We want to get people who have lost the use of their legs up and walking on crutches, indoors, in a rehab clinic. Please design the powered walking frame for it: legs, pelvis and back, with drives and wiring. We'll build two a year. The wearer weighs up to 80 kg and hangs in a harness from the pelvis. One of their legs weighs 13 kg, centred 370 mm below the hip. Their hips are 920 mm above the floor and their knees 500. Harness, leg cuffs and battery pack come from others. The pack weighs 4 kg and clamps onto a 30 mm round, at least 90 mm long, about 1,550 mm up. It gives 36 V (42 when full) through a 12 A slow fuse for each leg, plus CAN, a stop line and a 24 V brake-release line with its own reserve cells, all on one 8-pin M23 plug.

The wearer must be able to rise from a chair in about three seconds, take a step in two and a half, and hold a leg straight out in front. That needs hips that go 80° forward and 25° back, knees that bend 100°, and feet that tilt 15° each way but don't flap. If someone hits stop or the power goes, hips and knees must hold, and a helper must still be able to free them.

Keep it to 15 kg without the pack. It has to go through a normal door, so 750 mm wide at most, with 440 mm clear between the legs. Hands will be near the joints all day, so I want no gap that closes below the 25 mm that ISO 13854 gives for fingers. Between sessions the empty frame hangs on a hook.

## Design

## What a chair and a single leg ask

**Rising.** With the thighs level, the hips lie 420 mm behind the knees. Wearer 80 kg, pack 4, pelvis 3.9 and half of both thighs 4.8 make 92.7 kg. Each knee needs 92.7 × 9.81 × 0.42 / 2 = 191 N m.

**Leg held out.** The wearer's leg takes 13 × 9.81 × 0.37 = 47 N m and the frame's leg about 23, so the hip needs 70 N m.

**Standing on one leg.** The leg planes are 566 mm apart. Wearer, pack and pelvis (862 N at 283 mm) and the raised leg (66 N at 566 mm) bend the hip sideways with about 280 N m. This falls towards the sole and leaves 280 × 500 / 920 = 152 at the knee. It sizes the lugs, the crossbars and the axle bearings.

**Tiptoe.** On one foot, wearer, pack and 17.6 kg of frame put 997 N on the toe. At 116 mm ahead of the ankle, that gives 116 N m.

## Getting the drives through a doorway

| Choice | Taken | Alternative | Why it loses |
|---|---|---|---|
| Hip and knee drive | gearmotor along the thigh, bevel pair at the joint | gearmotor on the joint's axis | on its own shaft the knee unit gives 45 of the 191 N m needed, so it must grow; already 132.5 mm long, outboard of the leg plane it makes 2 × (283 + 133) = 832 mm, over 750 |
| | | screw actuator behind the thigh | a 50 mm crank centred on 55° has 41 mm left at 90°, so the chair asks 191 / 0.041 = 4.7 kN; at one end of travel it folds to 35° against its rod, one more finger trap |
| Joint | lug between two bearings | overhung axle | all 280 N m would pass through one side of the thigh |
| Ankle | friction hinge | third drive | two more hip-size units add 1.5 kg |
| Post | steel tube | aluminium tube | the holes at its foot, see below |

The hip unit is 116 mm long. It ends 195.5 mm from its axis and the knee unit 222.5 mm from its own. Together that is 418 of the 420 mm, so they stand tail to tail with 2 mm between them.

## Torque at hip and knee

Both joints share a 36 V motor of 0.25 N m, 0.7 at peak, at 6,000 rpm. Their planetary gearheads are both 81:1, but 42 mm across at the hip and 52 at the knee.

| | Hip | Knee |
|---|---|---|
| Bevel teeth | 12 / 42 | 10 / 50 |
| Overall gain with losses | 81 × 0.72 × 3.5 × 0.96 = 196 | 81 × 0.75 × 5 × 0.96 = 292 |
| Rated / peak | 49 / 76 N m | 73 / 204 N m |
| Needed | 70 | 191 |
| Gearhead at that load | 21 of 22.5 N m peak | 40 of 45 N m peak |
| Speed | 127°/s | 89°/s |
| Brake slips at | 82 N m | 225 N m |

A knee that folds and straightens 50° in 2.5 s averages 40°/s. Doubled for starting and stopping, that is still within 89.

The wheel is only a sector of 160°. The space it never sweeps holds a block in the thigh body, and the sector's ends meet that block as the joint's stops.

## The lug between two bearings

Each lug is 12 mm thick and runs in a 13 mm slot. Its bearings sit 32.8 mm apart, so 280 N m makes a couple of 8.5 kN, or 9 with the weight. The full-complement needle cups are rated at 30.6 kN static.

Axle and lug are one piece of 42CrMo4. A pressed axle would have to pass the moment through a 12 mm long fit, at roughly 280 / 0.008 = 35 kN. Between its ends, the hip's 40 × 12 mm blade sees about 280,000 / 960 = 290 MPa, against at least 550 at yield in a blank 65 mm thick. The knee's 32 × 12 mm blade sees 152,000 / 768 = 198. The wire duct runs in the middle plane of the hip's blade, where it costs little strength. The hip's outer journal and its 1 mm root radius are induction-hardened, because the peak stress comes there at every step.

The mesh limits end play. The wheel's teeth go tight at about 0.16 mm of outboard float, so a shim chosen at assembly sets 0.05 to 0.15 mm.

## Pelvis and post

Two 25.4 mm tubes with a 12.7 mm bore run from a centre fitting to the hip lugs. At the outer socket's mouth the moment is 238 N m, and 238,000 / 1,426 = 167 MPa in 7075-T6. The joints are bonded and pinned. Like the lugs' 290 MPa, this load comes at every step, so fatigue at the sockets' mouths and the lugs' roots has still to be worked out.

The post takes both hips' peak torque, 151 N m. Its 25.4 × 2.6 mm wall sees 151,000 / 965 = 157 MPa. Around the holes in its lower socket I estimate 630, still to be tested. That is beyond 7075, so the post is 42CrMo4, quenched and tempered, which yields at about 900 in so thin a wall.

## An ankle that doesn't flap

Phenolic washers are glued to both sides of the eye, and disc springs clamp them between the fork and a keyed sleeve with 1,320 N. Two faces at a 10.75 mm mean radius and a friction of 0.25 give 7 N m. At 20° each way a 6 mm pin meets the end of an arc slot. On tiptoe it takes 116 / 0.019 = 6.1 kN, and the hinge pin takes as much in return. That bends the pin with about 3,050 × 7 / 97 = 220 MPa, above the 190 at which stainless 303 may yield. The pin is therefore of age-hardened 17-4PH stainless, which yields above 700; the ankle has still to be tested at this load.

## Processes for two frames a year

No tool pays at this volume, so all metal and plastic pieces that we make are cut from stock.

| Pieces | Material | Process | What it asks of the shape |
|---|---|---|---|
| Thigh bodies and covers, brackets, centre fitting, forks, foot plates | 7075-T6 | milling | rounded inside corners, pockets open to one face |
| Crossbars, shank tubes and sockets, ankle eyes, head collar and bar, caps, magnet holders | 7075-T6 | turning, some milling | round spigots and sockets |
| Hip and knee lugs | 42CrMo4 | milling, the knee's stem turned; nickel-plated | axle reachable from both sides |
| Post | 42CrMo4 tube | sawing, drilling | stock diameter kept |
| Bevel pinions and wheels | 16MnCr5 | turning, milling, broaching, case-hardening, lapping | run-out for the cutter |
| Ankle pin; sleeve, washer | age-hardened stainless 17-4PH; stainless 303 | turning, some milling | – |
| Thrust and friction washers | phosphor bronze; phenolic laminate | turning | – |
| Gear guards, access plugs | acetal | laser cutting; turning | – |
| Driver and sensor boards | FR4 | etched and placed | – |

Gearmotors, bearings, inner rings, shims, bushes, springs, connectors and screws are bought. The gearmotors' sizes and ratings are those of their class and must be checked against data sheets before ordering.

## Wires that cross only the hip

One braid runs down the post and forks near its foot. Each branch goes through a crossbar and out by a slanted duct in the hip lug. A loop in the thigh takes up the hip's travel. The hip's driver board passes power and signals on to the knee's board. That board, the knee's drive and its sensor all sit in the thigh, so no wire crosses the knee. Three plugged holes let the braids be led round their corners.

The stop line feeds both gate drivers and brakes: when it goes dead, torque goes and the brakes close. The release line opens them only in that state.

## Building and opening it

Wheels, guards and inner rings go onto the lugs, and brackets and pinions onto the gearmotors. The knee axle and its drive are lowered into the thigh body. The pelvis is built and wired, then each thigh slides onto its hip axle from inboard and the hip drive goes in. Shims are chosen, the cover closes with ten M4 screws, and the shank is bonded and bolted on last. For service the cover comes off. Once the hip drive, the gear guard's screws, the trunk cable's clip, tie and dab of glue, and its two plugs are undone, the thigh slides off its axle.

## Against the brief

| Target | Verdict |
|---|---|
| 15 kg | **missed**: 3.92 + 2 × (4.80 + 1.30 + 0.66) = 17.4 kg, plus 0.2 of wire. I see no cheap way to save 2.6 kg, and the changes still to come add some: will a heavier frame do? |
| 750 mm wide | met: 646 over the foot plates |
| 440 mm clear | met: 486 between the foot plates |
| Rise in 3 s | 204 against 191 N m, but each 10 mm that post and pack are set back adds 7.9 × 9.81 × 0.01 / 2 = 0.4 to the 191: to be recalculated; torque at speed, fuse and balance to be tested |
| Leg held out | not shown yet: 76 against 70 N m, for seconds only, as it is above the 49 rated. The 76 rest on the gearhead's assumed peak of 22.5 N m and the bevel pair's assumed losses, which the data sheet and a bench test must confirm |
| Step in 2.5 s | met on speed; to be tested in walking |
| Travel | met: hip 90° and 30°, knee 110°, ankle 20° each way |
| Feet don't flap | 7 N m by calculation; to be tested |
| Hold on stop, release | **missed**: even at rest the joints hold only with the gears' friction. The brakes slip at 82 and 225 N m, above the 70 and 191 asked, but alone hold 0.2 × 81 × 3.5 = 57 and 0.4 × 81 × 5 = 162. Both must be strong enough without it, and grow thicker, not longer, with 2 mm left between the units. Slipping, they then load the gearheads with at least 70 / 3.5 / 0.72 = 28 and 191 / 5 / 0.75 = 51 N m, above their peaks. Bigger gearheads don't fit, so the data sheets must allow this as a rare overload, and the post must bear the higher slip torque too; a stop in mid-movement to be tested; release by its own line, from the pack's reserve cells |
| 25 mm finger gaps | **partly missed**. Round the thighs 25 mm stays free over the whole travel: the crossbars lie 91 mm above the hips, so their sleeves pass the thigh at 91 × 0.994 − 48 − 16 = 26 mm, where 80 would leave 16. The shank fitting begins 95 mm below the knee and at 110° stays 95 × 0.94 − 16 × 0.34 − 58 = 26 mm off the thigh, which it would all but touch from 68. The hip slot's front is cut 46 mm below the axis, 26 from the lug's edge at 90°; cut like the rear, at 39, it would close to 19. But a thin finger pushed over 30 mm into a slot can still be caught between lug and pinion hood, where only about 10 mm is left; how to close the slots' mouths round the moving lugs is to be worked out. In the ankle fork's 15 mm slot, too, the room under the eye shrinks from about 11 to 2 mm as the foot tilts, so its ends need covers |
| Pack | **missed**: 30 mm bar, 102 long, at 1,553 mm, but its full round is free only over the outer 31 mm at each end, so as drawn the clamp must grip there. The head must hold the bar by its ends instead, with 90 mm free between; how far the bar then stands off the post depends on the pack's clamp and is to be worked out. The M23 socket is there; the driver boards' parts have yet to be checked for the 42 V of a full pack |
| Hook | met: lifting eye on the head, for the empty frame only; its 17.6 × 9.81 = 173 N puts 173 / 20 = 9 MPa on the M6 thread |

Trade-offs I accept, but for the hip offset and the risk of a fall, which stays open until the clinic has rail and tether:

- **Hip offset.** Crossbar and post are straight and lie in the plane of the hip axes, so the wearer sits ahead of them. An offset e between wearer's and frame's hips shifts the thigh by 1.4 e at 90°. Without the crutches, each 10 mm of it also loads the two hips with 800 × 0.01 = 8 N m together. The cuffs must allow the shift, and it needs an early fitting trial. Dragging cuffs can wound legs without feeling, so crossbars and post must be set back until the hips line up; how far, and the twist it adds, is to be worked out.
- **Stance.** The legs don't swing sideways, and the feet are 566 mm apart, so the crutches must shift the weight at each step. Against a fall, the wearer must walk, and be freed, on a tether from an overhead rail to the harness, never to the frame's lifting eye. Rail, tether and harness must each bear wearer, frame and pack; the clinic has to provide rail and tether.
- **Stairs.** One knee can't raise the wearer alone; the arms must take about half. The controls must therefore have no stair mode, and the handbook must bar the frame from stairs.
- **Standing empty.** The frame tips backward at about 5°, and sooner once the post is set back, hence the hook.

The model that follows still lacks the stronger brakes, the closed slot mouths, the ankle forks' covers, the set-back crossbars and post, and the head that holds its bar by the ends. Nobody may wear the frame before the brakes, gearheads, post, fatigue of lugs and crossbars, finger gaps, head bar, driver boards, hip line and tether are settled and the ankles tested; the weight stays open until you answer.

design.py (build123d, millimetres) builds the pieces and their assembly, and ends with product, the parts list, where each made piece names the folder of its shop programs. Its other words: bodies: what moves as one, the first standing still; joins: how the copies of a body hold; joints: a tree, each at 0 in the pose drawn; flexible: thin and springy; stops: copies that meet at the end of a range; couples: gears, screws, belts and cables; order: each copy with the way it comes from, and how far; show: about six seconds of the product at work; carries: the load of its use; yearly: how many are made in a year; spec: the ratings, loads, sizes and flows of such a product; drives: what moves each axis; tools: tool points with their payload; balances: it walks, flies, swims or balances; unit: two parts of one bought reducer or screw; harnesses: wires and cables with their ends, holds and runs, cut to length; tolerances: datums, sizes and fits that matter, by piece. Part 1 of 3:

FILE: design.py
"""Lower-limb exoskeleton frame: two legs with driven hips and knees and friction ankles, on a crossbar with a spine post."""

import functools
import math
from typing import NamedTuple

from build123d import *


DURAL = "aluminium 7075-T6"
GEAR_STEEL = "case-hardening steel 16MnCr5"
LUG_STEEL = POST_STEEL = "alloy steel 42CrMo4"  # quenched and tempered as sold
PIN_STEEL = "stainless steel 303"
ANKLE_PIN_STEEL = "stainless steel 17-4PH"  # age-hardened; on tiptoe the pin sees 220 MPa
EYE_STEEL = "stainless steel 304"
LINING = "phenolic laminate"
BRONZE = "phosphor bronze"
ACETAL = "acetal (POM)"

# Skeleton. The wearer faces -y, so the left leg is at +x.
LEFT, RIGHT = 1, -1
LEG_X = 283
ANKLE_Z, KNEE_Z, HIP_Z, BAR_Z, HEAD_Z = 48, 500, 920, 1011, 1553  # the crossbar's sleeves clear the thighs by a finger gap
THIGH_L = HIP_Z - KNEE_Z
HIP_DROP = BAR_Z - HIP_Z
HIP_BACK, HIP_FORWARD, KNEE_BEND, ANKLE_TILT = 30, 90, 110, 20  # ranges

# Fits and edges
SLIP = 0.03  # comes off a spigot that slides into an H8 bore
PRESS = 0.03  # on the seats of the needle cups
TIGHT = 0.02  # holes for pressed pins are so much under size
LEAD = 0.5  # lead-in chamfer
BREAK = 0.3  # lead-in of small holes and pins
EDGE = 1  # chamfer of outside edges
CORNER, SMALL_CORNER = 5, 3.5  # inside corners of pockets and outlines
GLUE_GAP = 0.1
REAM_STOCK, REAM_RUNOUT = 0.2, 1  # the drilled hole under a blind reamed one
PITCH = {2.5: 0.45, 3: 0.5, 4: 0.7, 5: 0.8, 6: 1, 8: 1.25}  # ISO 261 coarse
CLEAR = {2.5: 2.7, 3: 3.4, 4: 4.5, 5: 5.5, 6: 6.6}  # ISO 273
COUNTERBORE = {4: 8, 6: 11}
CLOSE_COUNTERBORE = {3: 6, 4: 7.5, 5: 9}
SUNK_HEAD = 2.24  # ISO 10642 head, in diameters
CROSS_BOLT, CROSS_HOLE = 6, 6.1  # bolts through tubes sit in close holes

# Crossbar, post and their sockets
TUBE_D, BAR_BORE, POST_BORE = 25.4, 12.7, 20.2
BELL_D, BELL_L = 19, 9  # the crossbar's mouths widen for the wires' bends
SOCKET_D, SOCKET_DEPTH = 25, 38
POST_SOCKET_D = TUBE_D + SLIP  # bored to suit the ground tube, which is too long for the lathe
SLEEVE_D = 32
BAR_PIN_D, BAR_PIN_L, BAR_PIN_AT = 6, 8, 14  # two dowels lock each bonded socket, so far from its floor
ACCESS_D, PLUG_D, PLUG_T, PLUG_PRESS = 19, 20, 1.8, 0.06  # plugged holes, at which the trunk wires are led round their corners
HUB_D, HUB_H, HUB_FLAT, HUB_REACH = 60, 36, 23.5, 58
HUB_POST_DEPTH = 32
HUB_SCREW_SEAT = 23  # in front of the post's axis
WIRE_WAY, POST_FOOT_WAY = 14, 12  # holes for the trunk wires in post and centre fitting; every edge on their way is rounded by hand
BAR_FROM = HUB_REACH - SOCKET_DEPTH
BAR_L = 255

# Head, about the point where its screw crosses the post
COLLAR_D, COLLAR_TOP, COLLAR_BOTTOM = 56, 22, -28
COLLAR_POST_END = 8
COLLAR_FLAT = 24  # seat of the pack socket at the back
HEAD_BAR_D, HEAD_BAR_L, HEAD_BAR_Y = 30, 102, -35
HEAD_SCREW_SEAT = 7  # in front of the bar's axis
EYE_THREAD, EYE_SHANK, EYE_COLLAR_D, EYE_COLLAR_H, EYE_OUTER, EYE_INNER = 6, 12, 20, 5, 28, 16
INLET_Z, INLET_D, INLET_FLANGE, INLET_FLANGE_T, INLET_HOLES = -15, 20, 25.7, 2.5, 19.8  # M23 square-flange socket
INLET_NOSE_D, INLET_NOSE, INLET_TAIL, INLET_PIN_CIRCLE, INLET_POLES = 23, 20, 5, 11, 8
POST_FROM = BAR_Z + HUB_H / 2 - HUB_POST_DEPTH
POST_L = HEAD_Z + COLLAR_POST_END - POST_FROM

# Thigh. Its frame: origin on the hip axis in the parting plane, y up, z outboard.
# Stations (_S) run from a joint's axis toward the middle of the thigh.
HALF_T, HALF_W, TOP_R, CREASE_S = 28, 58, 48, 90
SLOT_W, SLOT_S, SLOT_FRONT_S = 13, 39, 46  # the hip's slot is deeper at the front, where its lug lies when the wearer sits
FINGER_GAP = 25  # ISO 13854, between the knee lug and its slot's ends; the hip's slot runs right through, and leaves more behind its lug
WALL, FLOOR_Z, RIB_FLOOR_Z = 3, 26, 25.5
NOOKS = [(48.25, THIGH_L - 55, 13.5, 26)]  # x, station, width and length of the pocket beside the knee's bracket
STRIP_W, STRIP_Z = 20, 26.3  # room for the motors and the knee's gearhead in both floors
HEAT_PAD_W, HEAT_PAD_L = 18, 20  # gap filler between motor and thigh body, 1.8 W/K
BOSS_R, BOSS_Z = 23, -5.7  # bearing boss within the wheel's dish
STOP_R, STOP_WALL = 30.5, 8  # the block that the ends of the wheel's sector meet begins here, and is hollow between two such walls
PAD_W, PAD_Z, PAD_LEAD = 72, -12, 1.5  # seat of the motor bracket
CHANNEL_W = 43  # the bracket fills it, and with a bead of silicone round its ears shuts the gears off from the bay
LUG_ROOM_W, HOOD_WALL, RIB_W = 78, 2, 5  # in the cover
GUARD_T, GUARD_RIM, GUARD_W, GUARD_PLAY = 1.5, 2, 76, 0.2  # lid of the wheel's chamber
GUARD_SCREW_X, GUARD_SCREW_AHEAD, GUARD_THREAD = 33, 6, 6
COVER_SCREW_X, COVER_END_SCREW_X, COVER_SCREW_S, COVER_FRONT_SCREW_S, COVER_SCREW_PITCH, COVER_SCREW_ROWS = 52, 45, 46, 56, 75, 5
COVER_SCREW_SEAT, COVER_THREAD, COVER_BOSS_R, BODY_BOSS_R = 23.5, 13, 5.5, 4
COVER_DOWEL_X, COVER_DOWEL_S, COVER_DOWEL_D, COVER_DOWEL_L = 47, 60, 8, 20
DOWEL_PLAY, DOWEL_SLOT = 0.03, 1  # the cover has a hole for one dowel and a slot for the other
PRY_L, PRY_IN, PRY_H = 14, 2.5, 1.5  # notches in the rear seam
VENTS, VENT_PITCH, VENT_L, VENT_W = 7, 22, 36, 7
CAP_D, CAP_T, CAP_SINK, CAP_PLAY = 58, 3, 1.5, 0.2
CAP_SCREW_R, CAP_THREAD = 19.5, 6.5
SENSOR_ROOM_D, SENSOR_Z, SENSOR_WINDOW_D = 30, -21.5, 15
SENSOR_D, SENSOR_SCREW_R = 29, 11
GROOVE_W, GROOVE_Z, GROOVE_ANGLE, GROOVE_FROM, NOTCH_TO = 8, -25.7, 11, 27.5, 24.5  # way of the sensor's lead, stopped with silicone under the bracket
BOARD_T = 1.6
DRIVER_L, DRIVER_W, DRIVER_BEHIND, DRIVER_X, DRIVER_Z = 124, 28, 62.5, 33.5, -20  # its middle lies so far behind the gearhead's face
DRIVER_HOLES, DRIVER_HOLE_D, DRIVER_BOSS_D, DRIVER_THREAD = [(-34, 0), (34, -10), (34, 10)], 3.2, 6.5, 5.2
CLIP_D, CLIP_W, CLIP_T, CLIP_REACH, CLIP_END, CLIP_HOLE, CLIP_GAP = 6, 10, 1.2, 11, 16, 4.4, 0.2  # nylon P-clip
CLIP_X, CLIP_S, CLIP_Z, CLIP_THREAD = 49, 234, -17, 7  # on a low boss at the rear wall
CLIP_TOP = CLIP_Z + 2 * CLIP_T + CLIP_GAP
PARTING_X = LEG_X - SLOT_W / 2

LUG_T, HIP_LUG_W, KNEE_LUG_W = 12, 40, 32
LUG_EYE_R = 25
SLEEVE_BLEND = 3  # at the root of the hip lug's sleeve
LUG_Z = (SLOT_W - LUG_T) / 2
LUG_TOP = LUG_Z + LUG_T
LUG_SOCKET_FLOOR = BAR_FROM + BAR_L - PARTING_X
LUG_BOLT_R, LUG_SCREW_SEAT = 20, 8
LUG_DOWEL_D, LUG_DOWEL_L = 6, 16
DUCT_D, DUCT_ANGLE, DUCT_L, DUCT_WALL = 8, 19.2, 81.8, 2  # slanted hole for the trunk wires
GRIP_SEAT_D, GRIP_D, GRIP_BORE, GRIP_L = 9, 9.2, 6, 15  # rubber sleeve that is squeezed round the wires in the duct's mouth
WRAP_R = HIP_DROP * math.sin(math.radians(DUCT_ANGLE))
GUSSET = WRAP_R + GRIP_SEAT_D / 2 + DUCT_WALL
KNEE_LUG_L, KNEE_BOLTS = 133, (105, 123)
STEM_D, STEM_FROM, STEM_BORE, STEM_HOLLOW = 24, 95, 15, 33  # the knee lug ends in a round stem, so low that the bent shank's socket keeps a finger gap from the thigh
STEM_BLEND, STEM_CONE_D, STEM_CONE_L = 3, 35, 11  # the blade's faces and edges run out into it


class NeedleBearing(NamedTuple):
    name: str
    bore: float
    d: float
    length: float
    needle_d: float
    needles: int
    static_kn: float

    wall = property(lambda self: (self.d - self.bore) / 2 - self.needle_d)


# Drawn cup needle bearings, each rated at three times its load or more: on one leg the hip axle's take 8.5 kN,
# and at peak torque the pinions' front cups take 4.6 kN at the hip and 10.9 at the knee
HK1816 = NeedleBearing("HK1816", 18, 24, 16, 2, 24, 17)
HN2016 = NeedleBearing("HN2016, full complement", 20, 26, 16, 2, 34, 33.5)
B168 = NeedleBearing("B-168, full complement", 25.4, 31.75, 12.7, 2.38, 36, 30.6)
CUP_SINK = 0.2  # the cups are pressed onto shoulders, and end under the face

# Axle and bearings, along the thigh's z. The axle is one piece with its lug, and each journal carries a hardened inner ring.
SPACER_D, SPACER_BORE, SPACER_T = 42, 25.7, 1.2  # loose, ground thrust washers; the inner sets the mesh
SHIM_D, SHIM_BORE, SHIM_T = 37, 26, 0.2  # DIN 988, between lug and outer washer; chosen for each joint at assembly, in steps of 0.1
END_PLAY = 0.1  # shimmed to between 0.05 and 0.15: with more, the wheel could float into tight mesh
WEB_Z = BOSS_Z + SPACER_T
THRUST_Z = LUG_TOP + SHIM_T + SPACER_T + END_PLAY
INNER_SEAT_Z, OUTER_SEAT_Z = BOSS_Z - CUP_SINK - B168.length, THRUST_Z + CUP_SINK + B168.length
RACE_BORE, RACE_L = 19.05, 13.08  # inner ring IR-128
AXLE_D, AXLE_FROM, AXLE_TO, AXLE_BORE, AXLE_ROOT = RACE_BORE - SLIP, -17.8, 25.5, 15, 0.8  # the knee's axle is hollow, the hip's solid
HIP_ROOT, HIP_SKIN = 1, 1.5  # the hip's outer journal, its root and the thrust face are induction-hardened, and the root is ground to the inner ring's corner
WHEEL_SEAT_D, WHEEL_SEAT_Z = 25.5, WEB_Z - LEAD
HOLDER_D, HOLDER_L, HOLDER_NOSE_D = 16, 3, 12  # keeps the magnet away from the axle's steel
MAGNET_D, MAGNET_T, MAGNET_Z = 6, 2.5, -19

# Straight bevel pairs; both cones have their apex on the joint's axis in the parting plane.
# Each pair is lapped together after hardening and runs in lithium EP grease, as the needles do
PINION, WHEEL, PRESSURE_ANGLE = 0, 1, 20
SHIFT, ADDENDUM = {PINION: 0.35, WHEEL: -0.35}, {PINION: 1, WHEEL: 0.9}  # the wheel's tips clear the pinion's round roots
FLANK_DEPTH, BACKLASH, WHEEL_BACK = 0.8, 0.08, 9  # in modules
SECTOR, SECTOR_TOOTHED, SECTOR_START = 160, 145, -150  # the wheel's rim in degrees, and where its middle points with the left joint stretched
PINION_PLAY, PINION_SCREW, PINION_SCREW_SINK, BROACH_PILOT, CHIP_ROOM = 1, 3, 3.5, 0.2, 2
NECK_D, NECK_Z, DISH_D, DISH_BORE, DISH_FILLET = 50, -1.8, 54, 48, 0.8

# Gearmotors and their brackets
PILOT_L, SHAFT_COLLAR_L, SHAFT_THREAD = 2, 3, 10
CARRIER_FROM, CARRIER_WALL = 16, 4
MOTOR_D, MOTOR_L, ENCODER_L, BRAKE_D = 52, 22, 6, 34  # a housed torque motor with a stack of 50 x 8
ROTOR_D, ROTOR_SHAFT_D, END_SHIELD, AIR_GAP = 34, 5, 3, 0.5
OUTLET_D, OUTLET_H = 4.8, 1  # where the leads leave
BRACKET_L, BRACKET_SQUARE, BRACKET_W, EAR_L, EAR_T = 36, 42.6, 68, 28, 8
PILOT_DEPTH, SEAT_DEPTH, GEARHEAD_SCREW_SINK = 2.2, BRACKET_L - 1, 8  # the bracket's two bores open on the gearhead's side
EAR_HOLE_X, EAR_SCREW_PITCH, EAR_THREAD, EAR_DOWEL_D, EAR_DOWEL_L = 29, 18, 9.5, 5, 16
MOTOR_NM, MOTOR_PEAK_NM, MOTOR_RPM, MOTOR_AMPS = 0.25, 0.7, 6000, 5.4  # wound for 36 V
GEARHEAD_RATIO, BEVEL_EFFICIENCY = 81, 0.96  # three stages


class Drive(NamedTuple):
    """What differs between hip and knee."""
    low: float  # the joint's range
    high: float
    module: float
    teeth: tuple  # of pinion and wheel
    toe: float  # the station of the teeth's small end
    chamber_r: float  # the wheel's chamber; the bracket's face stands at its rim
    chamber_z: float
    bearing: NeedleBearing  # two carry the pinion's hub
    gearhead_d: float
    gearhead_l: float
    pilot_d: float
    screw: int
    screw_circle: float
    shaft: float  # across the flats of its hexagon
    efficiency: float
    rated_nm: float  # the gearhead's ratings
    peak_nm: float
    brake_l: float
    brake_nm: float  # driven backward, the losses add to it: it slips at 22.5 N m on the hip's gearhead and 43 on the knee's

    bevel_ratio = property(lambda self: self.teeth[WHEEL] / self.teeth[PINION])
    wheel_back = property(lambda self: round(WHEEL_BACK * self.module))
    cone_l = property(lambda self: self.module * math.hypot(*self.teeth) / 2)
    heel_s = property(lambda self: self.chamber_r - LEAD)
    gearhead_s = property(lambda self: self.chamber_r + BRACKET_L)
    motor_s = property(lambda self: self.gearhead_s + self.gearhead_l)
    pinion_back = property(lambda self: self.gearhead_s - SHAFT_COLLAR_L)
    hex_l = property(lambda self: 1.5 * self.shaft)
    collar_d = property(lambda self: self.bearing.bore - 3)
    shaft_l = property(lambda self: SHAFT_COLLAR_L + self.hex_l - LEAD)
    gain = property(lambda self: GEARHEAD_RATIO * self.efficiency * self.bevel_ratio * BEVEL_EFFICIENCY)
    limit_nm = property(lambda self: min(MOTOR_PEAK_NM, self.peak_nm / (GEARHEAD_RATIO * self.efficiency)))  # the driver keeps motor and gearhead to their peaks
    peak_amps = property(lambda self: MOTOR_AMPS * self.limit_nm / MOTOR_NM)
    bay_s = property(lambda self: self.chamber_r + EAR_L - EDGE)


HIP = Drive(low=-HIP_BACK, high=HIP_FORWARD, module=2, teeth=(12, 42), toe=31, chamber_r=43.5, chamber_z=-21.5, bearing=HK1816,
            gearhead_d=42, gearhead_l=70, pilot_d=28, screw=4, screw_circle=35, shaft=10, efficiency=0.72, rated_nm=15, peak_nm=22.5, brake_l=18, brake_nm=0.2)
KNEE = Drive(low=0, high=KNEE_BEND, module=25.4 / 12, teeth=(10, 50), toe=36, chamber_r=54, chamber_z=-23.2, bearing=HN2016,  # diametral pitch 12
             gearhead_d=52, gearhead_l=78.5, pilot_d=32, screw=5, screw_circle=40, shaft=12, efficiency=0.75, rated_nm=30, peak_nm=45, brake_l=26, brake_nm=0.4)
DRIVES = (HIP, KNEE)

# Shank; the socket is measured down from the knee, the eye up from the ankle
SHANK_D, SHANK_BORE = 28.575, 22.225
SPIGOT_D, SPIGOT_L, SPIGOT_PIN_AT, SPIGOT_BORE, SPIGOT_HOLLOW = 22.5, 38, 16, 12, 32
SPRING_PIN_D, SPRING_PIN_WALL, SHANK_PIN_L = 6, 1.2, 28  # ISO 8752
SPIGOT_ROOM = SPIGOT_L + 2
FITTING_D, FITTING_FLATS, FITTING_TO = 34, 30, 139
FITTING_ROOT = 1.5  # radius at the ends of the flats and round the spigot
SPOT_FACE_D, SPOT_FLATS = 14, 26  # flat seats for the tube's bolt and nut
TONGUE_T, TONGUE_UP, TONGUE_DOWN, ANKLE_COLLAR_TOP = 12, 24, 27, 30
SHANK_L = KNEE_Z - FITTING_TO - ANKLE_Z - ANKLE_COLLAR_TOP

# Ankle and foot
FOOT_L, FOOT_W, FOOT_T, FOOT_CORNER, HEEL = 176, 80, 10, 8, 60
SOLE_DEPTH, SOLE_RIB, SOLE_SOLID = 4, 6, 26  # pockets under heel and toe, so far from the ankle
FORK_W, FORK_R, FORK_SLOT, FORK_FLOOR = 54, 22, 15, 31.5
FORK_BLEND, FORK_TOE = 10, 2.5  # the cheeks run out onto the plate
FORK_PLAY = 0.4  # widens the slot on the sleeve's side
TILT_PIN_D, TILT_PIN_L, TILT_PIN_R, TILT_SLOT_W = 6, 50, 19, 6.6  # the ankle's stop: a pin across the fork, in an arc slot of the eye
KNOCK_OUT_D = 4  # behind the stop pin
FORK_SCREWS, FORK_THREAD = (35, 28), 12
BUSH_BORE, BUSH_D, BUSH_L, BUSH_FLANGE_D, BUSH_FLANGE_T = 10, 12, 7, 18, 1  # ISO 3547
LINING_D, LINING_BORE = 24.8, 18.2
LINING_T = (FORK_SLOT - TONGUE_T) / 2
PRESSER_D, PRESSER_L, PRESSER_BORE = 25, 8, BUSH_BORE
KEY_PIN_D, KEY_PIN_L, KEYWAY_W, KEYWAY_R = 4, 12, 4.1, 9.7  # a pin in the cheek keeps the sleeve from turning
DISC_D, DISC_BORE, DISC_T, DISC_FREE, DISC_FITTED = 20, 10.2, 0.8, 1.35, 1  # DIN 2093 B 20, two nested pairs: 1320 N, for 7 to 8 N m of friction
WASHER_D, WASHER_BORE, WASHER_T, WASHER_CUP_D, WASHER_CUP = 24, 8.4, 5, 10.1, 3.5  # cupped, to ride on the pin's shank
KEY_PIN_AT = (FORK_SLOT + PRESSER_L) / 2
DISCS_AT = FORK_SLOT / 2 + PRESSER_L
WASHER_AT = DISCS_AT + 2 * (DISC_FITTED + DISC_T)
PIN_HEAD_D, PIN_HEAD_T, PIN_FLATS = 20, 3, 17
PIN_THREAD, PIN_L, PIN_RELIEF_D, PIN_RELIEF_W = 8, 62, 6.2, 2.5
PIN_SHANK_L = FORK_W / 2 + WASHER_AT + WASHER_CUP - 1  # guides the slack discs and the washer, and ends short of the cup's floor

UP = (Align.CENTER, Align.CENTER, Align.MIN)
DOWN = (Align.CENTER, Align.CENTER, Align.MAX)
CENTRE = [(0, 0)]


# ---------------------------------------------------------------- features that many pieces share

def turned(point, degrees):
    """A point of a sketch, turned about the origin."""
    c, s = math.cos(math.radians(degrees)), math.sin(math.radians(degrees))
    return point[0] * c - point[1] * s, point[0] * s + point[1] * c


def grid(across, along):
    return [(i * across / 2, j * along / 2) for i, j in ((-1, -1), (1, -1), (1, 1), (-1, 1))]


def at_z(points, z):
    return [(x, y, z) for x, y in points]


def hole(mouths, out, d, depth, lead=0):
    """Holes that open toward out, with a lead-in chamfer."""
    with Locations(*[Plane(mouth, z_dir=out) for mouth in mouths]):
        Cylinder(d / 2, depth, align=DOWN, mode=Mode.SUBTRACT)
        if lead:
            Cone(d / 2, d / 2 + lead, lead, align=DOWN, mode=Mode.SUBTRACT)


def blind_thread(mouths, out, d, depth):
    hole(mouths, out, d, depth)
    hole(mouths, out, d - PITCH[d], depth + 2 * PITCH[d])


def blind_reamed(mouths, out, d, depth, under=0):
    hole(mouths, out, d - under, depth, BREAK)
    hole(mouths, out, d - REAM_STOCK, depth + REAM_RUNOUT)


def cross_hole(centres, along, d):
    with Locations(*[Plane(centre, z_dir=along) for centre in centres]):
        Hole(d / 2)


def rims(part, axis=Axis.Z, ends=(0, -1)):
    """The outer edges of a part's end faces."""
    return [edge for end in ends for face in part.faces().filter_by(axis).group_by(axis)[end] for edge in face.outer_wire().edges()]


def circles(part, d):
    """A part's round edges of one diameter, from the lowest up."""
    return part.edges().filter_by(GeomType.CIRCLE).filter_by(lambda edge: math.isclose(edge.radius, d / 2)).sort_by(Axis.Z)


def corners(sketch):
    """The vertices at which a sketch's outline has a kink."""
    ways = {}
    for edge in sketch.edges():
        for end in (0, 1):
            ways.setdefault(min(edge.vertices(), key=lambda v: (Vector(v) - edge @ end).length), []).append(edge % end)
    return [vertex for vertex, (a, b) in ways.items() if a.cross(b).length > 0.01]


def ring(d, bore, length, edge=0):
    with BuildPart() as piece:
        Cylinder(d / 2, length, align=UP)
        Hole(bore / 2)
        if edge:
            chamfer(piece.edges().filter_by(GeomType.CIRCLE), edge)
    return piece.part


X, Y, Z = Vector(1, 0, 0), Vector(0, 1, 0), Vector(0, 0, 1)


# ---------------------------------------------------------------- pelvis

def hub_outline():
    with BuildSketch() as outline:
        Circle(HUB_D / 2)
        Rectangle(2 * HUB_FLAT, HUB_D, mode=Mode.INTERSECT)  # flats under the sleeves
    return outline.sketch


def access_hole(mouth, out, depth):
    hole([mouth], out, ACCESS_D, depth)
    hole([mouth], out, PLUG_D, PLUG_T, BREAK)


def make_access_plug():
    with BuildPart() as plug:
        Cylinder((PLUG_D + PLUG_PRESS) / 2, PLUG_T, align=DOWN)
        chamfer(rims(plug, ends=[0]), BREAK)
    return plug.part


def make_centre_fitting():
    with BuildPart() as hub:
        extrude(hub_outline(), HUB_H / 2, both=True)
        chamfer(rims(hub), EDGE)
        Cylinder(SLEEVE_D / 2, 2 * HUB_REACH, rotation=(0, 90, 0))
        chamfer(rims(hub, Axis.X), EDGE)
        for side in (LEFT, RIGHT):
            hole([X * side * HUB_REACH], X * side, SOCKET_D, SOCKET_DEPTH, LEAD)
            cross_hole([X * side * (BAR_FROM + BAR_PIN_AT)], Y, BAR_PIN_D - TIGHT)
        hole([Z * HUB_H / 2], Z, POST_SOCKET_D, HUB_POST_DEPTH, LEAD)
        access_hole(Z * -HUB_H / 2, -Z, HUB_H / 2)
        cross_hole([(0, 0, 0)], X, WIRE_WAY)
        cross_hole([(0, 0, 0)], Y, CROSS_BOLT)
        hole([Y * -HUB_D / 2], -Y, CROSS_HOLE, HUB_D / 2)
        hole([Y * -HUB_D / 2], -Y, COUNTERBORE[CROSS_BOLT], HUB_D / 2 - HUB_SCREW_SEAT)
    return hub.part


def make_crossbar():
    """Tube along z whose ends are turned to fit the sockets."""
    fit, shoulder = (SOCKET_D - SLIP) / 2, SOCKET_DEPTH + EDGE
    with BuildPart() as bar:
        with BuildSketch(Plane.XZ):
            Polygon((BAR_BORE / 2, BELL_L), (BELL_D / 2, 0), (fit, 0), (fit, SOCKET_DEPTH), (TUBE_D / 2, shoulder), (TUBE_D / 2, BAR_L - shoulder),
                    (fit, BAR_L - SOCKET_DEPTH), (fit, BAR_L), (BELL_D / 2, BAR_L), (BAR_BORE / 2, BAR_L - BELL_L), align=None)
        revolve(axis=Axis.Z)
        chamfer(rims(bar), LEAD)
        cross_hole([Z * BAR_PIN_AT, Z * (BAR_L - BAR_PIN_AT)], Y, BAR_PIN_D - TIGHT)  # reamed together with the socket
    return bar.part


def make_spine_post():
    with BuildPart() as post:
        Cylinder(TUBE_D / 2, POST_L, align=UP)
        Hole(POST_BORE / 2)
        cross_hole([Z * (BAR_Z - POST_FROM), Z * (HEAD_Z - POST_FROM)], Y, CROSS_HOLE)
        cross_hole([Z * (BAR_Z - POST_FROM)], X, POST_FOOT_WAY)
        hole([(0, TUBE_D / 2, HEAD_Z + INLET_Z - POST_FROM)], Y, WIRE_WAY, TUBE_D / 2)
    return post.part


INLET_SCREWS = [(x, COLLAR_FLAT, INLET_Z + z) for x, z in grid(INLET_HOLES, INLET_HOLES)]
INLET_THREAD = 5.5
INLET_CONTACTS = [turned((INLET_PIN_CIRCLE / 2, 0), 360 * k / INLET_POLES) for k in range(INLET_POLES)]


def make_head_collar():
    with BuildPart() as collar:
        with Locations(Z * COLLAR_BOTTOM):
            Cylinder(COLLAR_D / 2, COLLAR_TOP - COLLAR_BOTTOM, align=UP)
        chamfer(rims(collar), EDGE)
        hole([Z * COLLAR_BOTTOM], -Z, POST_SOCKET_D, COLLAR_POST_END - COLLAR_BOTTOM, LEAD)
        Hole(EYE_THREAD / 2)
        cross_hole([Y * HEAD_BAR_Y], X, HEAD_BAR_D)  # saddle of the bar
        split(bisect_by=Plane(Y * COLLAR_FLAT, z_dir=-Y))
        cross_hole([(0, 0, 0)], Y, CROSS_BOLT)
        hole([Y * -COLLAR_D / 2], -Y, CROSS_HOLE, COLLAR_D / 2)
        hole([(0, COLLAR_FLAT, INLET_Z)], Y, INLET_D, COLLAR_FLAT)
        blind_thread(INLET_SCREWS, Y, 2.5, INLET_THREAD)
    return collar.part


def make_head_bar():
    with BuildPart() as bar:
        Cylinder(HEAD_BAR_D / 2, HEAD_BAR_L)
        chamfer(rims(bar), EDGE)
        cross_hole([(0, 0, 0)], Y, CLEAR[CROSS_BOLT])
        hole([Y * -HEAD_BAR_D / 2], -Y, COUNTERBORE[CROSS_BOLT], HEAD_BAR_D / 2 - HEAD_SCREW_SEAT)
    return bar.part


# ---------------------------------------------------------------- lugs, axles and gears

def sector_angle(drive, side):
    """Where the middle of the wheel's sector points in the joint's frame."""
    return -90 + side * (SECTOR_START - drive.low + 90)


def wheel_dowels(middle):
    return [turned((LUG_BOLT_R, 0), middle + 120 * k) for k in range(3)]


def wheel_screws(middle):
    return wheel_dowels(middle + 60)


def duct_point(side, along, across=0):
    """A point of the hip lug, measured from the crossbar's axis down the wire duct."""
    x, y = turned((across, -along), DUCT_ANGLE)
    return side * x, HIP_DROP + y


def hip_lug_outline(side):
    wall = GUSSET - WRAP_R
    with BuildSketch() as outline:
        Circle(LUG_EYE_R)
        with Locations((0, HIP_DROP / 2)):
            SlotCenterToCenter(HIP_DROP, HIP_LUG_W, rotation=90)
        Polygon(*[duct_point(side, *p) for p in ((0, wall), (0, 0), (DUCT_L, -WRAP_R), (DUCT_L, wall))][::side], align=None)  # gusset round the duct
        corner = Vector(duct_point(side, DUCT_L, wall))
        fillet([v for v in outline.vertices() if 1 < v.Y < HIP_DROP - 1 and (Vector(v) - corner).length > 1], SMALL_CORNER)
    return outline.sketch


def knee_lug_outline():
    with BuildSketch() as outline:
        Circle(LUG_EYE_R)
        Rectangle(KNEE_LUG_W, KNEE_LUG_L, align=(Align.CENTER, Align.MIN))
        fillet(outline.vertices().filter_by_position(Axis.Y, 1, LUG_EYE_R), 2 * CORNER)
    return outline.sketch


def lug_eye(lug, drive, outer_root):
    """The axle, and the seat and holes for the wheel."""
    middle = sector_angle(drive, LEFT)
    for d, start, end in ((WHEEL_SEAT_D - SLIP, WHEEL_SEAT_Z, LUG_TOP), (AXLE_D, AXLE_FROM, AXLE_TO)):
        with Locations(Z * start):
            Cylinder(d / 2, end - start, align=UP)
    fillet(circles(lug, AXLE_D)[2], outer_root)
    fillet([circles(lug, AXLE_D)[1], circles(lug, WHEEL_SEAT_D - SLIP)[1]], AXLE_ROOT)
    chamfer([*circles(lug, AXLE_D)[::3], circles(lug, WHEEL_SEAT_D - SLIP)[0]], LEAD)
    hole([Z * AXLE_FROM], -Z, HOLDER_D + GLUE_GAP, HOLDER_L, BREAK)
    hole(at_z(wheel_dowels(middle), LUG_TOP), Z, LUG_DOWEL_D, LUG_T)
    hole(at_z(wheel_screws(middle), LUG_TOP), Z, CLEAR[4], LUG_T)
    hole(at_z(wheel_screws(middle), LUG_TOP), Z, CLOSE_COUNTERBORE[4], LUG_TOP - LUG_SCREW_SEAT)


def make_hip_lug_left():
    mouth, duct, down_duct = LUG_SOCKET_FLOOR - SOCKET_DEPTH, [(*duct_point(LEFT, DUCT_L), SLOT_W / 2)], Vector(turned((0, -1), DUCT_ANGLE))
    with BuildPart() as lug:
        extrude(Plane.XY.offset(LUG_Z) * hip_lug_outline(LEFT), LUG_T, dir=Z)
        with Locations((0, HIP_DROP, LUG_Z)):
            Cylinder(SLEEVE_D / 2, LUG_Z - mouth, align=DOWN)
        fillet(circles(lug, SLEEVE_D)[-1], SLEEVE_BLEND)
        chamfer(rims(lug, ends=[0]), EDGE)
        hole([(0, HIP_DROP, mouth)], -Z, SOCKET_D, SOCKET_DEPTH, LEAD)
        access_hole((0, HIP_DROP, LUG_TOP), Z, SOCKET_DEPTH)
        hole(duct, down_duct, DUCT_D, DUCT_L)
        hole(duct, down_duct, GRIP_SEAT_D, GRIP_L, BREAK)
        hole(duct, -down_duct, GRIP_SEAT_D + 2 * BREAK, CORNER)
        cross_hole([(0, HIP_DROP, LUG_SOCKET_FLOOR - BAR_PIN_AT)], X, BAR_PIN_D - TIGHT)
        lug_eye(lug, HIP, HIP_ROOT)
    return lug.part


def other_hand(piece):
    with BuildPart() as twin:
        mirror(piece, Plane.YZ)
    return twin.part


def make_hip_lug_right():
    return other_hand(make_hip_lug_left())


def make_knee_lug():
    """A flat blade in the thigh's slot, and below it a round stem, which passes both bending moments on to the shank's socket."""
    middle, r, cone = Z * SLOT_W / 2, (STEM_D - SLIP) / 2, STEM_CONE_D / 2
    with BuildPart() as lug:
        extrude(Plane.XY.offset(LUG_Z) * knee_lug_outline(), LUG_T, dir=Z)
        with BuildSketch(Plane(middle, Y, X)) as stem:
            with Locations((KNEE_LUG_L, 0)):
                Rectangle(KNEE_LUG_L - STEM_FROM, STEM_CONE_D, align=(Align.MAX, Align.CENTER))
                Rectangle(KNEE_LUG_L - STEM_FROM + STEM_CONE_L, LUG_T, align=(Align.MAX, Align.CENTER))
            fillet(stem.vertices().group_by(Axis.X)[1].sort_by(Axis.Y)[1:3], STEM_BLEND)
        extrude(amount=KNEE_LUG_W / 2, both=True)
        with BuildSketch(Plane(middle)):
            Polygon((cone, STEM_FROM - STEM_CONE_L), (2 * cone, STEM_FROM - STEM_CONE_L), (2 * cone, KNEE_LUG_L), (r - EDGE, KNEE_LUG_L), (r, KNEE_LUG_L - EDGE), (r, STEM_FROM), align=None)
        revolve(axis=Axis(middle, Y), mode=Mode.SUBTRACT)
        hole([middle + Y * KNEE_LUG_L], Y, STEM_BORE, STEM_HOLLOW)
        cross_hole([Y * s for s in KNEE_BOLTS], Z, CROSS_HOLE)
        lug_eye(lug, KNEE, AXLE_ROOT)
        cross_hole([(0, 0, 0)], Z, AXLE_BORE)
    return lug.part


def make_axle_spacer():
    return ring(SPACER_D, SPACER_BORE, SPACER_T)


def make_magnet_holder():
    with BuildPart() as holder:
        with Locations(Z * AXLE_FROM):
            Cylinder(HOLDER_D / 2, HOLDER_L, align=UP)
            Cylinder(HOLDER_NOSE_D / 2, AXLE_FROM - MAGNET_Z, align=DOWN)
        chamfer(rims(holder, ends=[-1]), BREAK)
        hole([Z * MAGNET_Z], -Z, MAGNET_D + GLUE_GAP, MAGNET_T)
    return holder.part


def cone_angle(drive, gear):
    return math.asin(drive.teeth[gear] / math.hypot(*drive.teeth))


def heel_point(drive, gear, height, across=0):
    """A point at the large end of the teeth, so many modules above the pitch cone; the apex is the origin, the gear lies toward +z."""
    c, s, up = math.cos(cone_angle(drive, gear)), math.sin(cone_angle(drive, gear)), height * drive.module
    return Vector(drive.cone_l * s + up * c, across * drive.module, drive.cone_l * c - up * s)


def tooth_tip(drive, gear):
    return heel_point(drive, gear, ADDENDUM[gear] + SHIFT[gear])


def gap_side(drive, gear):
    """One side of a tooth gap at the heel: half of the round root, and the flank, a spherical involute."""
    alpha, pitch, shift = math.radians(PRESSURE_ANGLE), cone_angle(drive, gear), SHIFT[gear]
    base, step = math.asin(math.sin(pitch) * math.cos(alpha)), drive.module / drive.cone_l
    half_gap = (math.pi / 2 - 2 * shift * math.tan(alpha) + BACKLASH / 2) / drive.teeth[gear]

    def unrolled(cone):
        return math.acos(math.cos(cone) / math.cos(base)) / math.sin(base) - math.acos(math.tan(base) / math.tan(cone))

    def point(cone):
        around = half_gap + unrolled(cone) - unrolled(pitch)
        ray = Vector(math.sin(cone) * math.cos(around), math.sin(cone) * math.sin(around), math.cos(cone))
        return ray * (drive.cone_l ** 2 / ray.dot(heel_point(drive, gear, 0)))

    start, end = max(base + 0.01 * step, pitch + (shift - FLANK_DEPTH) * step), pitch + (shift + 1.2) * step
    flank = Edge.make_spline([point(start + (end - start) * (k / 8) ** 1.5) for k in range(9)])
    foot = flank @ 0
    root = Edge.make_tangent_arc(foot, -(flank % 0), (foot.X, -foot.Y, foot.Z))
    return root.trim(0, 0.5), flank


def tooth_gap(drive, gear):
    """One gap, on +x, tapering toward the apex."""
    root, flank = gap_side(drive, gear)
    with BuildLine() as section:
        add([root, flank])
        Line(flank @ 1, heel_point(drive, gear, 3))
        mirror(about=Plane.XZ)
    with BuildPart() as gap:
        loft([scale(Face(section.wire()), size, about=(0, 0, 0), mode=Mode.PRIVATE) for size in (0.6, 1.1)], ruled=True)
    return gap.part


def pinion_profile(drive):
    tip, hub = tooth_tip(drive, PINION), drive.bearing.bore / 2
    return [(tip.X * drive.toe / tip.Z, drive.toe), (tip.X, tip.Z), (tip.X - EDGE, drive.heel_s),
            (hub, drive.heel_s), (hub, drive.pinion_back - LEAD), (hub - LEAD, drive.pinion_back)]


def hexagon(flats):
    with BuildSketch() as outline:
        RegularPolygon(flats / 2, 6, major_radius=False)
    return outline.sketch


def bevel_pinion(drive):
    gap = tooth_gap(drive, PINION)
    with BuildPart() as pinion:
        with BuildSketch(Plane.XZ):
            Polygon((0, drive.toe), *pinion_profile(drive), (0, drive.pinion_back), align=None)
        revolve(axis=Axis.Z)
        with PolarLocations(0, drive.teeth[PINION]):
            add(split(gap, Plane.XY.offset(drive.heel_s), Keep.BOTTOM, mode=Mode.PRIVATE), mode=Mode.SUBTRACT)
        hole([Z * drive.pinion_back], Z, drive.shaft + BROACH_PILOT, drive.hex_l + CHIP_ROOM, LEAD)
        extrude(Plane.XY.offset(drive.pinion_back) * hexagon(drive.shaft), drive.hex_l, dir=-Z, mode=Mode.SUBTRACT)
        hole([Z * drive.toe], -Z, CLEAR[PINION_SCREW], drive.pinion_back - drive.toe)
        hole([Z * drive.toe], -Z, CLOSE_COUNTERBORE[PINION_SCREW], PINION_SCREW_SINK)
    return pinion.part


def make_bevel_pinion():
    return bevel_pinion(HIP)


def make_knee_bevel_pinion():
    return bevel_pinion(KNEE)


def wheel_profile(drive):
    tip = tooth_tip(drive, WHEEL)
    toe_depth = tip.Z * drive.toe / tip.X
    return [(NECK_D / 2 - BREAK, -LUG_Z), (NECK_D / 2, BREAK - LUG_Z), (NECK_D / 2, -NECK_Z), (DISH_D / 2, -NECK_Z), (DISH_D / 2, toe_depth),
            (drive.toe, toe_depth), (tip.X, tip.Z), (tip.X, drive.wheel_back)]


def sector_outline(drive):
    """The wheel seen along its axis, with the sector's middle on +x."""
    rim = tooth_tip(drive, WHEEL).X
    with BuildSketch() as outline:
        Circle(rim - BREAK)
        Polygon((0, 0), *[turned((2 * rim, 0), k * SECTOR / 2) for k in (-1, 0, 1)], align=None, mode=Mode.INTERSECT)
        Circle(DISH_D / 2 + BREAK)
        fillet(corners(outline), SMALL_CORNER - BREAK)
    return outline.sketch


def gap_angles(drive):
    pitch = 360 / drive.teeth[WHEEL]
    each_way = int(SECTOR_TOOTHED / 2 / pitch)
    return [k * pitch for k in range(-each_way, each_way + 1)]


def run_out_depth(drive):
    """Floor of the groove between dish and teeth, in which the cutter leaves each gap."""
    root = gap_side(drive, WHEEL)[0] @ 1
    return round(root.Z * drive.toe / root.X + BREAK, 1)


def bevel_wheel(drive):
    """A dished sector: the inner bearing sits within it, and its ends are the joint's stops. Its z points inboard."""
    gap = tooth_gap(drive, WHEEL)
    with BuildPart() as wheel:
        with BuildSketch(Plane.XZ):
            Polygon((0, -LUG_Z), *wheel_profile(drive), (0, drive.wheel_back), align=None)
            with Locations((DISH_D / 2, 0)):
                Rectangle(drive.toe - DISH_D / 2, run_out_depth(drive), align=Align.MIN, mode=Mode.SUBTRACT)
        revolve(axis=Axis.Z)
        hole([Z * drive.wheel_back], Z, DISH_BORE, drive.wheel_back + WEB_Z, LEAD)
        fillet([circles(wheel, DISH_BORE)[0], circles(wheel, DISH_D)[-1]], DISH_FILLET)
        extrude(sector_outline(drive), drive.wheel_back + EDGE, both=True, mode=Mode.INTERSECT)
        hole([Z * -LUG_Z], -Z, WHEEL_SEAT_D, LUG_Z - WEB_Z, EDGE)
        cross_hole(at_z(wheel_screws(0), 0), Z, 4)
        cross_hole(at_z(wheel_dowels(0), 0), Z, LUG_DOWEL_D - TIGHT)
        with Locations(*[Rot(0, 0, angle) for angle in gap_angles(drive)]):
            add(split(gap, Plane.YZ.offset(drive.toe - EDGE), mode=Mode.PRIVATE), mode=Mode.SUBTRACT)
    return wheel.part


def make_bevel_wheel():
    return bevel_wheel(HIP)


def make_knee_bevel_wheel():
    return bevel_wheel(KNEE)


def gearhead_screws(drive):
    return [turned((drive.screw_circle / 2, 0), 45 + 90 * k) for k in range(4)]


def ear_screws(drive):
    return [(x, s - drive.chamber_r - EAR_L / 2) for x, s in grid(2 * EAR_HOLE_X, EAR_SCREW_PITCH)]


def ear_dowels(drive):
    return [(way * EAR_HOLE_X, -drive.chamber_r - EAR_L / 2) for way in (-1, 1)]


def bracket_square():
    with BuildSketch() as outline:
        RectangleRounded(BRACKET_SQUARE, BRACKET_SQUARE, EDGE)
    return outline.sketch


def bracket_outline(sharp_below=PAD_Z):
    """The corners under the ears are cut sharp together with their seat."""
    with BuildSketch() as outline:
        add(bracket_square())
        with Locations((0, PAD_Z + EAR_T / 2)):
            Rectangle(BRACKET_W, EAR_T)
        fillet([v for v in corners(outline) if abs(v.X) < BRACKET_W / 2 - 1 and v.Y > sharp_below + 1], SMALL_CORNER)
    return outline.sketch


def motor_bracket(drive):
    """z runs along the motor from the gearhead's face, y outboard."""
    with BuildPart() as bracket:
        extrude(bracket_square(), BRACKET_L, dir=-Z)
        extrude(Plane.XY.offset(-BRACKET_L) * bracket_outline(), EAR_L, dir=Z)
        hole([(0, 0, 0)], Z, drive.pilot_d, PILOT_DEPTH, LEAD)
        hole([Z * -PILOT_DEPTH], Z, drive.bearing.d - PRESS, SEAT_DEPTH - PILOT_DEPTH, BREAK)
        Hole(drive.bearing.bore / 2 + EDGE)
        hole(at_z(gearhead_screws(drive), -BRACKET_L), -Z, CLOSE_COUNTERBORE[drive.screw], GEARHEAD_SCREW_SINK)
        cross_hole(at_z(gearhead_screws(drive), 0), Z, CLEAR[drive.screw])
        cross_hole([(x, 0, -y - drive.gearhead_s) for x, y in ear_screws(drive)], Y, CLEAR[4])
        hole([(x, PAD_Z, -y - drive.gearhead_s) for x, y in ear_dowels(drive)], -Y, EAR_DOWEL_D + DOWEL_PLAY, EAR_T, BREAK)
    return bracket.part


def make_motor_bracket():
    return motor_bracket(HIP)


def make_knee_motor_bracket():
    return motor_bracket(KNEE)


def pinion_room(drive, wall=0):
    """What pinion and bracket need, seen along the joint's axis and drawn on into the bay."""
    toe = pinion_profile(drive)[0][0] + PINION_PLAY + LEAD
    side = [(toe, PINION_PLAY - drive.toe), (CHANNEL_W / 2, 2 - drive.chamber_r), (CHANNEL_W / 2, -drive.bay_s - 4 * CORNER)]
    with BuildSketch() as room:
        Polygon(*[(-x, y) for x, y in side], *side[::-1], align=None)
        fillet(room.vertices(), CORNER)
        if wall:
            offset(amount=wall)
    return room.sketch


def guard_screws(drive):
    return [(way * GUARD_SCREW_X, GUARD_SCREW_AHEAD - drive.chamber_r) for way in (-1, 1)]


def guard_seat(drive, play=0):
    with BuildSketch() as seat:
        Circle(drive.chamber_r + GUARD_RIM + play)
        RectangleRounded(GUARD_W + 2 * play, drive.chamber_r + CORNER + EDGE, CORNER, align=(Align.CENTER, Align.MAX))
    return seat.sketch


def guard_rebate(drive):
    return guard_seat(drive, GUARD_PLAY)


def guard_outline(drive):
    seat, notch = guard_seat(drive), pinion_room(drive)
    with BuildSketch() as outline:
        add(seat)
        split(bisect_by=Plane(Y * (GUARD_PLAY - drive.chamber_r), z_dir=Y))
        add(notch, mode=Mode.SUBTRACT)
        Circle(NECK_D / 2 + BREAK, mode=Mode.SUBTRACT)
        with Locations(*guard_screws(drive)):
            Circle(CLEAR[3] / 2, mode=Mode.SUBTRACT)
    return outline.sketch


def gear_guard(drive):
    """Lies round the wheel's neck: it keeps grease in and grit out, and the axle in while the cover is off."""
    with BuildPart() as guard:
        extrude(guard_outline(drive), GUARD_T, dir=-Z)
    return guard.part


def make_gear_guard():
    return gear_guard(HIP)


def make_knee_gear_guard():
    return gear_guard(KNEE)


# ---------------------------------------------------------------- thigh; the sketches are the left one's, whose +x is the rear

AT_KNEE = Location((0, -THIGH_L, 0), (0, 0, 180))
BOTH_JOINTS = (Location(), AT_KNEE)


def at_joints(points):
    """points(drive) gives points in a joint's frame; these are both joints' in the thigh's."""
    return [*points(HIP), *[(-x, -THIGH_L - y) for x, y in points(KNEE)]]


def on_joints(sketch):
    """The same for sketch(drive)."""
    return Sketch([face for joint, drive in zip(BOTH_JOINTS, DRIVES) for face in (joint * sketch(drive)).faces()])


def front_of(drive):
    """The sign of x at the front of a left joint."""
    return -1 if drive is HIP else 1


def driver_screws(drive):
    return [(front_of(drive) * (DRIVER_X + across), -drive.gearhead_s - DRIVER_BEHIND - along) for along, across in DRIVER_HOLES]


AXES = at_joints(lambda drive: CENTRE)
COVER_SCREWS = [(way * (COVER_SCREW_X if row else COVER_END_SCREW_X), -COVER_SCREW_S - row * COVER_SCREW_PITCH) for way in (1, -1) for row in range(COVER_SCREW_ROWS)[::way]]
COVER_SCREWS[-1] = (-COVER_END_SCREW_X, -COVER_FRONT_SCREW_S)  # makes way for the hip slot's deeper front
COVER_DOWELS = at_joints(lambda drive: [(COVER_DOWEL_X, -COVER_DOWEL_S)])
CAP_SCREWS = [turned((0, CAP_SCREW_R), 120 * k) for k in range(3)]
SENSOR_SCREWS = at_joints(lambda drive: [turned((way * SENSOR_SCREW_R, 0), front_of(drive) * GROOVE_ANGLE) for way in (1, -1)])
CLIP_SCREW = (CLIP_X, -CLIP_S)
VENT_PLACES = [(0, (k - (VENTS - 1) / 2) * VENT_PITCH - THIGH_L / 2) for k in range(VENTS)]


def thigh_outline():
    tangent = math.degrees(math.acos(TOP_R / math.hypot(HALF_W, CREASE_S)) - math.atan2(CREASE_S, HALF_W))
    x, y = turned((TOP_R, 0), tangent)
    with BuildSketch() as outline:
        with BuildLine():
            Polyline((HALF_W, -THIGH_L), (HALF_W, -CREASE_S), (x, y))
            ThreePointArc((x, y), (0, TOP_R), (-x, y))
            Polyline((-x, y), (-HALF_W, -CREASE_S), (-HALF_W, -THIGH_L))
            ThreePointArc((-HALF_W, -THIGH_L), (0, -THIGH_L - HALF_W), (HALF_W, -THIGH_L))
        make_face()
    return outline.sketch


def bay(floor):
    """The long pocket for motors and boards, less the bosses that stand on a floor at that z."""
    outline, start, end, r = thigh_outline(), HIP.bay_s, THIGH_L - KNEE.bay_s, BODY_BOSS_R if floor < 0 else COVER_BOSS_R
    with BuildSketch() as pocket:
        add(outline)
        offset(amount=-WALL, kind=Kind.INTERSECTION)
        with Locations((0, -(start + end) / 2)):
            Rectangle(2 * HALF_W, end - start, mode=Mode.INTERSECT)
        for x, y in COVER_SCREWS + [CLIP_SCREW] * (floor < CLIP_Z):
            with Locations((math.copysign(HALF_W, x), y)):
                RectangleRounded(2 * (HALF_W - abs(x) + r), 2 * r, 1.5, mode=Mode.SUBTRACT)
        fillet(corners(pocket), CORNER)
        if floor < DRIVER_Z:
            with Locations(*at_joints(driver_screws)):
                Circle(DRIVER_BOSS_D / 2, mode=Mode.SUBTRACT)
    return pocket.sketch


def neck(drive, width, start):
    """A pocket that runs from a station on into the bay."""
    with BuildSketch() as pocket:
        with Locations((0, -start)):
            RectangleRounded(width, drive.bay_s + 2 * CORNER - start, CORNER, align=(Align.CENTER, Align.MAX))
    return pocket.sketch

def bracket_pad(drive):
    return neck(drive, PAD_W, drive.chamber_r - PAD_LEAD)


def motor_strip(drive):
    start, end = drive.motor_s if drive.gearhead_d < MOTOR_D else drive.gearhead_s, drive.motor_s + MOTOR_L + ENCODER_L
    with BuildSketch() as strip:
        with Locations((0, -(start + end) / 2)):
            RectangleRounded(STRIP_W, end - start + 4 * EDGE, CORNER)
    return strip.sketch


def nooks():
    with BuildSketch() as pockets:
        for x, s, width, length in NOOKS:
            with Locations((x, -s)):
                RectangleRounded(width, length, CORNER)
    return pockets.sketch


def chamber(drive):
    with BuildSketch() as pocket:
        Circle(drive.chamber_r)
    return pocket.sketch


def stop_angles(drive):
    return SECTOR_START + drive.high - drive.low + SECTOR / 2, SECTOR_START - SECTOR / 2 + 360


def stop_hollow(drive):
    with BuildSketch() as pocket:
        Circle(drive.chamber_r)
        Circle(STOP_R + WALL, mode=Mode.SUBTRACT)
        for angle, way in zip(stop_angles(drive), (1, -1)):
            split(bisect_by=Plane(turned((0, way * STOP_WALL), angle), z_dir=turned((0, way), angle)))
        fillet(corners(pocket), SMALL_CORNER)
    return pocket.sketch


def sector_room(drive):
    """The chamber less the bearing boss and the stop block, which fills what the sector doesn't sweep."""
    first, last = stop_angles(drive)
    with BuildSketch() as pocket:
        Circle(drive.chamber_r)
        Polygon((0, 0), *[turned((2 * drive.chamber_r, 0), angle) for angle in (first, last)], align=None, mode=Mode.SUBTRACT)
        Circle(STOP_R)
        fillet(corners(pocket), SMALL_CORNER)
        Circle(BOSS_R, mode=Mode.SUBTRACT)
    return pocket.sketch


def lead_way(drive, start, end):
    """A slot along the way of a sensor's lead, between two radii."""
    angle = front_of(drive) * GROOVE_ANGLE
    with BuildSketch() as slot:
        with Locations(turned((0, -(start + end) / 2), angle)):
            SlotCenterToCenter(end - start, GROOVE_W, rotation=90 + angle)
    return slot.sketch


def lead_groove(drive):
    return lead_way(drive, GROOVE_FROM, drive.bay_s + CORNER)


def lead_notch(drive):
    return lead_way(drive, 0, NOTCH_TO)


def lug_slots():
    """What the lugs sweep, drawn on past the outline."""
    far, aside = HALF_W + 12, KNEE_LUG_W / 2 + FINGER_GAP
    with BuildSketch() as slots:
        Polygon((far, -SLOT_S), (HALF_W, TOP_R), (0, far), (-HALF_W, TOP_R), (-far, -SLOT_FRONT_S), (-HIP_LUG_W / 2, -SLOT_FRONT_S), (0, -SLOT_S), align=None)
        with Locations(AXES[1]):
            Polygon((-aside, 0), (-aside, -far), (far, -far), turned((aside, -far - 25), KNEE_BEND), turned((aside, 0), KNEE_BEND), align=None)
        fillet(slots.vertices(), CORNER)
    return slots.sketch


def lug_room(drive):
    parts = (chamber(drive), neck(drive, LUG_ROOM_W, 0))
    with BuildSketch() as room:
        add(parts)
    return room.sketch


def lug_rooms():
    """All of the cover that is as deep as the slots. A hood is left standing round each pinion."""
    parts, hoods = (on_joints(lug_room), lug_slots()), on_joints(lambda drive: pinion_room(drive, HOOD_WALL))
    with BuildSketch() as rooms:
        add(parts)
        add(hoods, mode=Mode.SUBTRACT)
        fillet([v for v in corners(rooms) if HIP.bay_s < -v.Y < THIGH_L - KNEE.bay_s], CORNER)
    return rooms.sketch


def cover_pockets(drive):
    """Between the ribs round a bearing's boss. Where the trunk wires wrap the hip lug, the floor stays whole."""
    room, hood, far = lug_room(drive), pinion_room(drive, HOOD_WALL), 2 * drive.bay_s
    with BuildSketch() as pockets:
        add(room)
        add(hood, mode=Mode.SUBTRACT)
        Circle(BOSS_R + EDGE, mode=Mode.SUBTRACT)
        Rectangle(2 * far, RIB_W, mode=Mode.SUBTRACT)
        Rectangle(RIB_W, far, align=(Align.CENTER, Align.MIN), mode=Mode.SUBTRACT)
        Rectangle(STRIP_W, far, align=(Align.CENTER, Align.MAX), mode=Mode.SUBTRACT)
        if drive is HIP:
            Rectangle(far, far, align=Align.MIN, mode=Mode.SUBTRACT)
        offset(amount=-CORNER - LEAD)
        offset(amount=CORNER)
    return pockets.sketch


def dowel_slot():
    with BuildSketch() as slot:
        with Locations(COVER_DOWELS[1]):
            across, along = (b - a for a, b in zip(*COVER_DOWELS))
            SlotCenterToCenter(DOWEL_SLOT, COVER_DOWEL_D + DOWEL_PLAY, rotation=math.degrees(math.atan2(along, across)))
    return slot.sketch


def pry_notches():
    with BuildSketch() as notches:
        with Locations(*[(HALF_W - PRY_IN, y) for _, y in COVER_SCREWS[1:4:2]]):
            RectangleRounded(PRY_L, PRY_L, CORNER, align=(Align.MIN, Align.CENTER))
    return notches.sketch


def vents():
    with BuildSketch() as slots:
        with Locations(*VENT_PLACES):
            SlotOverall(VENT_L, VENT_W)
    return slots.sketch


@functools.cache
def make_thigh_body_left():
    """The inboard half, which carries the drives and boards."""
    with BuildPart() as body:
        extrude(thigh_outline(), HALF_T, dir=-Z)
        chamfer(rims(body, ends=[0]), EDGE)
        chamfer(rims(body, ends=[-1]), LEAD)
        for pocket, floor in (*[(bay(z), z) for z in (CLIP_Z, DRIVER_Z, -FLOOR_Z)], (nooks(), -FLOOR_Z), (on_joints(motor_strip), -STRIP_Z), (on_joints(guard_rebate), -GUARD_T),
                              (on_joints(bracket_pad), PAD_Z), (on_joints(pinion_room), -CHANNEL_W / 2), (on_joints(chamber), BOSS_Z), (on_joints(lead_groove), GROOVE_Z),
                              *[(joint * room(drive), drive.chamber_z) for joint, drive in zip(BOTH_JOINTS, DRIVES) for room in (sector_room, stop_hollow)]):
            extrude(pocket, -floor, dir=-Z, mode=Mode.SUBTRACT)
        hole(at_z(AXES, BOSS_Z), Z, B168.d - PRESS, BOSS_Z - INNER_SEAT_Z, LEAD)
        blind_thread(at_z(COVER_SCREWS, 0), Z, 4, COVER_THREAD)
        blind_thread(at_z([CLIP_SCREW], CLIP_Z), Z, 4, CLIP_THREAD)
        blind_thread(at_z(at_joints(ear_screws), PAD_Z), Z, 4, EAR_THREAD)
        blind_thread(at_z(at_joints(driver_screws), DRIVER_Z), Z, 3, DRIVER_THREAD)
        blind_thread(at_z(at_joints(guard_screws), -GUARD_T), Z, 3, GUARD_THREAD)
        blind_reamed(at_z(COVER_DOWELS, 0), Z, COVER_DOWEL_D, COVER_DOWEL_L / 2, TIGHT)
        blind_reamed(at_z(at_joints(ear_dowels), PAD_Z), Z, EAR_DOWEL_D, EAR_DOWEL_L / 2, TIGHT)
        # the sensors' rooms, from the inner face
        hole(at_z(AXES, -HALF_T), -Z, CAP_D, CAP_SINK)
        hole(at_z(AXES, -HALF_T), -Z, SENSOR_ROOM_D, HALF_T + SENSOR_Z)
        extrude(Plane.XY.offset(SENSOR_Z) * on_joints(lead_notch), HALF_T, dir=-Z, mode=Mode.SUBTRACT)
        cross_hole(at_z(AXES, 0), Z, SENSOR_WINDOW_D)
        cross_hole(at_z(SENSOR_SCREWS, 0), Z, 2.5)
        blind_thread(at_z(at_joints(lambda drive: CAP_SCREWS), CAP_SINK - HALF_T), -Z, 3, CAP_THREAD)
    return body.part


@functools.cache
def make_thigh_cover_left():
    """The outboard half, with the slots for the lugs."""
    with BuildPart() as cover:
        extrude(thigh_outline(), HALF_T, dir=Z)
        chamfer(rims(cover, ends=[-1]), EDGE)
        chamfer(rims(cover, ends=[0]), LEAD)
        for pocket, floor in ((bay(FLOOR_Z), FLOOR_Z), (nooks(), FLOOR_Z), (on_joints(motor_strip), STRIP_Z), (on_joints(pinion_room), CHANNEL_W / 2), (lug_rooms(), SLOT_W),
                              (on_joints(cover_pockets), RIB_FLOOR_Z), (vents(), HALF_T), (pry_notches(), PRY_H), (dowel_slot(), COVER_DOWEL_L / 2 + 1)):
            extrude(pocket, floor, dir=Z, mode=Mode.SUBTRACT)
        hole(at_z(AXES, SLOT_W), -Z, SPACER_D + EDGE, THRUST_Z - SLOT_W)
        hole(at_z(AXES, THRUST_Z), -Z, B168.d - PRESS, OUTER_SEAT_Z - THRUST_Z, LEAD)
        blind_reamed(at_z(COVER_DOWELS[:1], 0), -Z, COVER_DOWEL_D, COVER_DOWEL_L / 2 + 1, -DOWEL_PLAY)
        cross_hole(at_z(COVER_SCREWS, 0), Z, CLEAR[4])
        hole(at_z(COVER_SCREWS, HALF_T), Z, COUNTERBORE[4], HALF_T - COVER_SCREW_SEAT)
    return cover.part


def make_thigh_body_right():
    return other_hand(make_thigh_body_left())


def make_thigh_cover_right():
    return other_hand(make_thigh_cover_left())
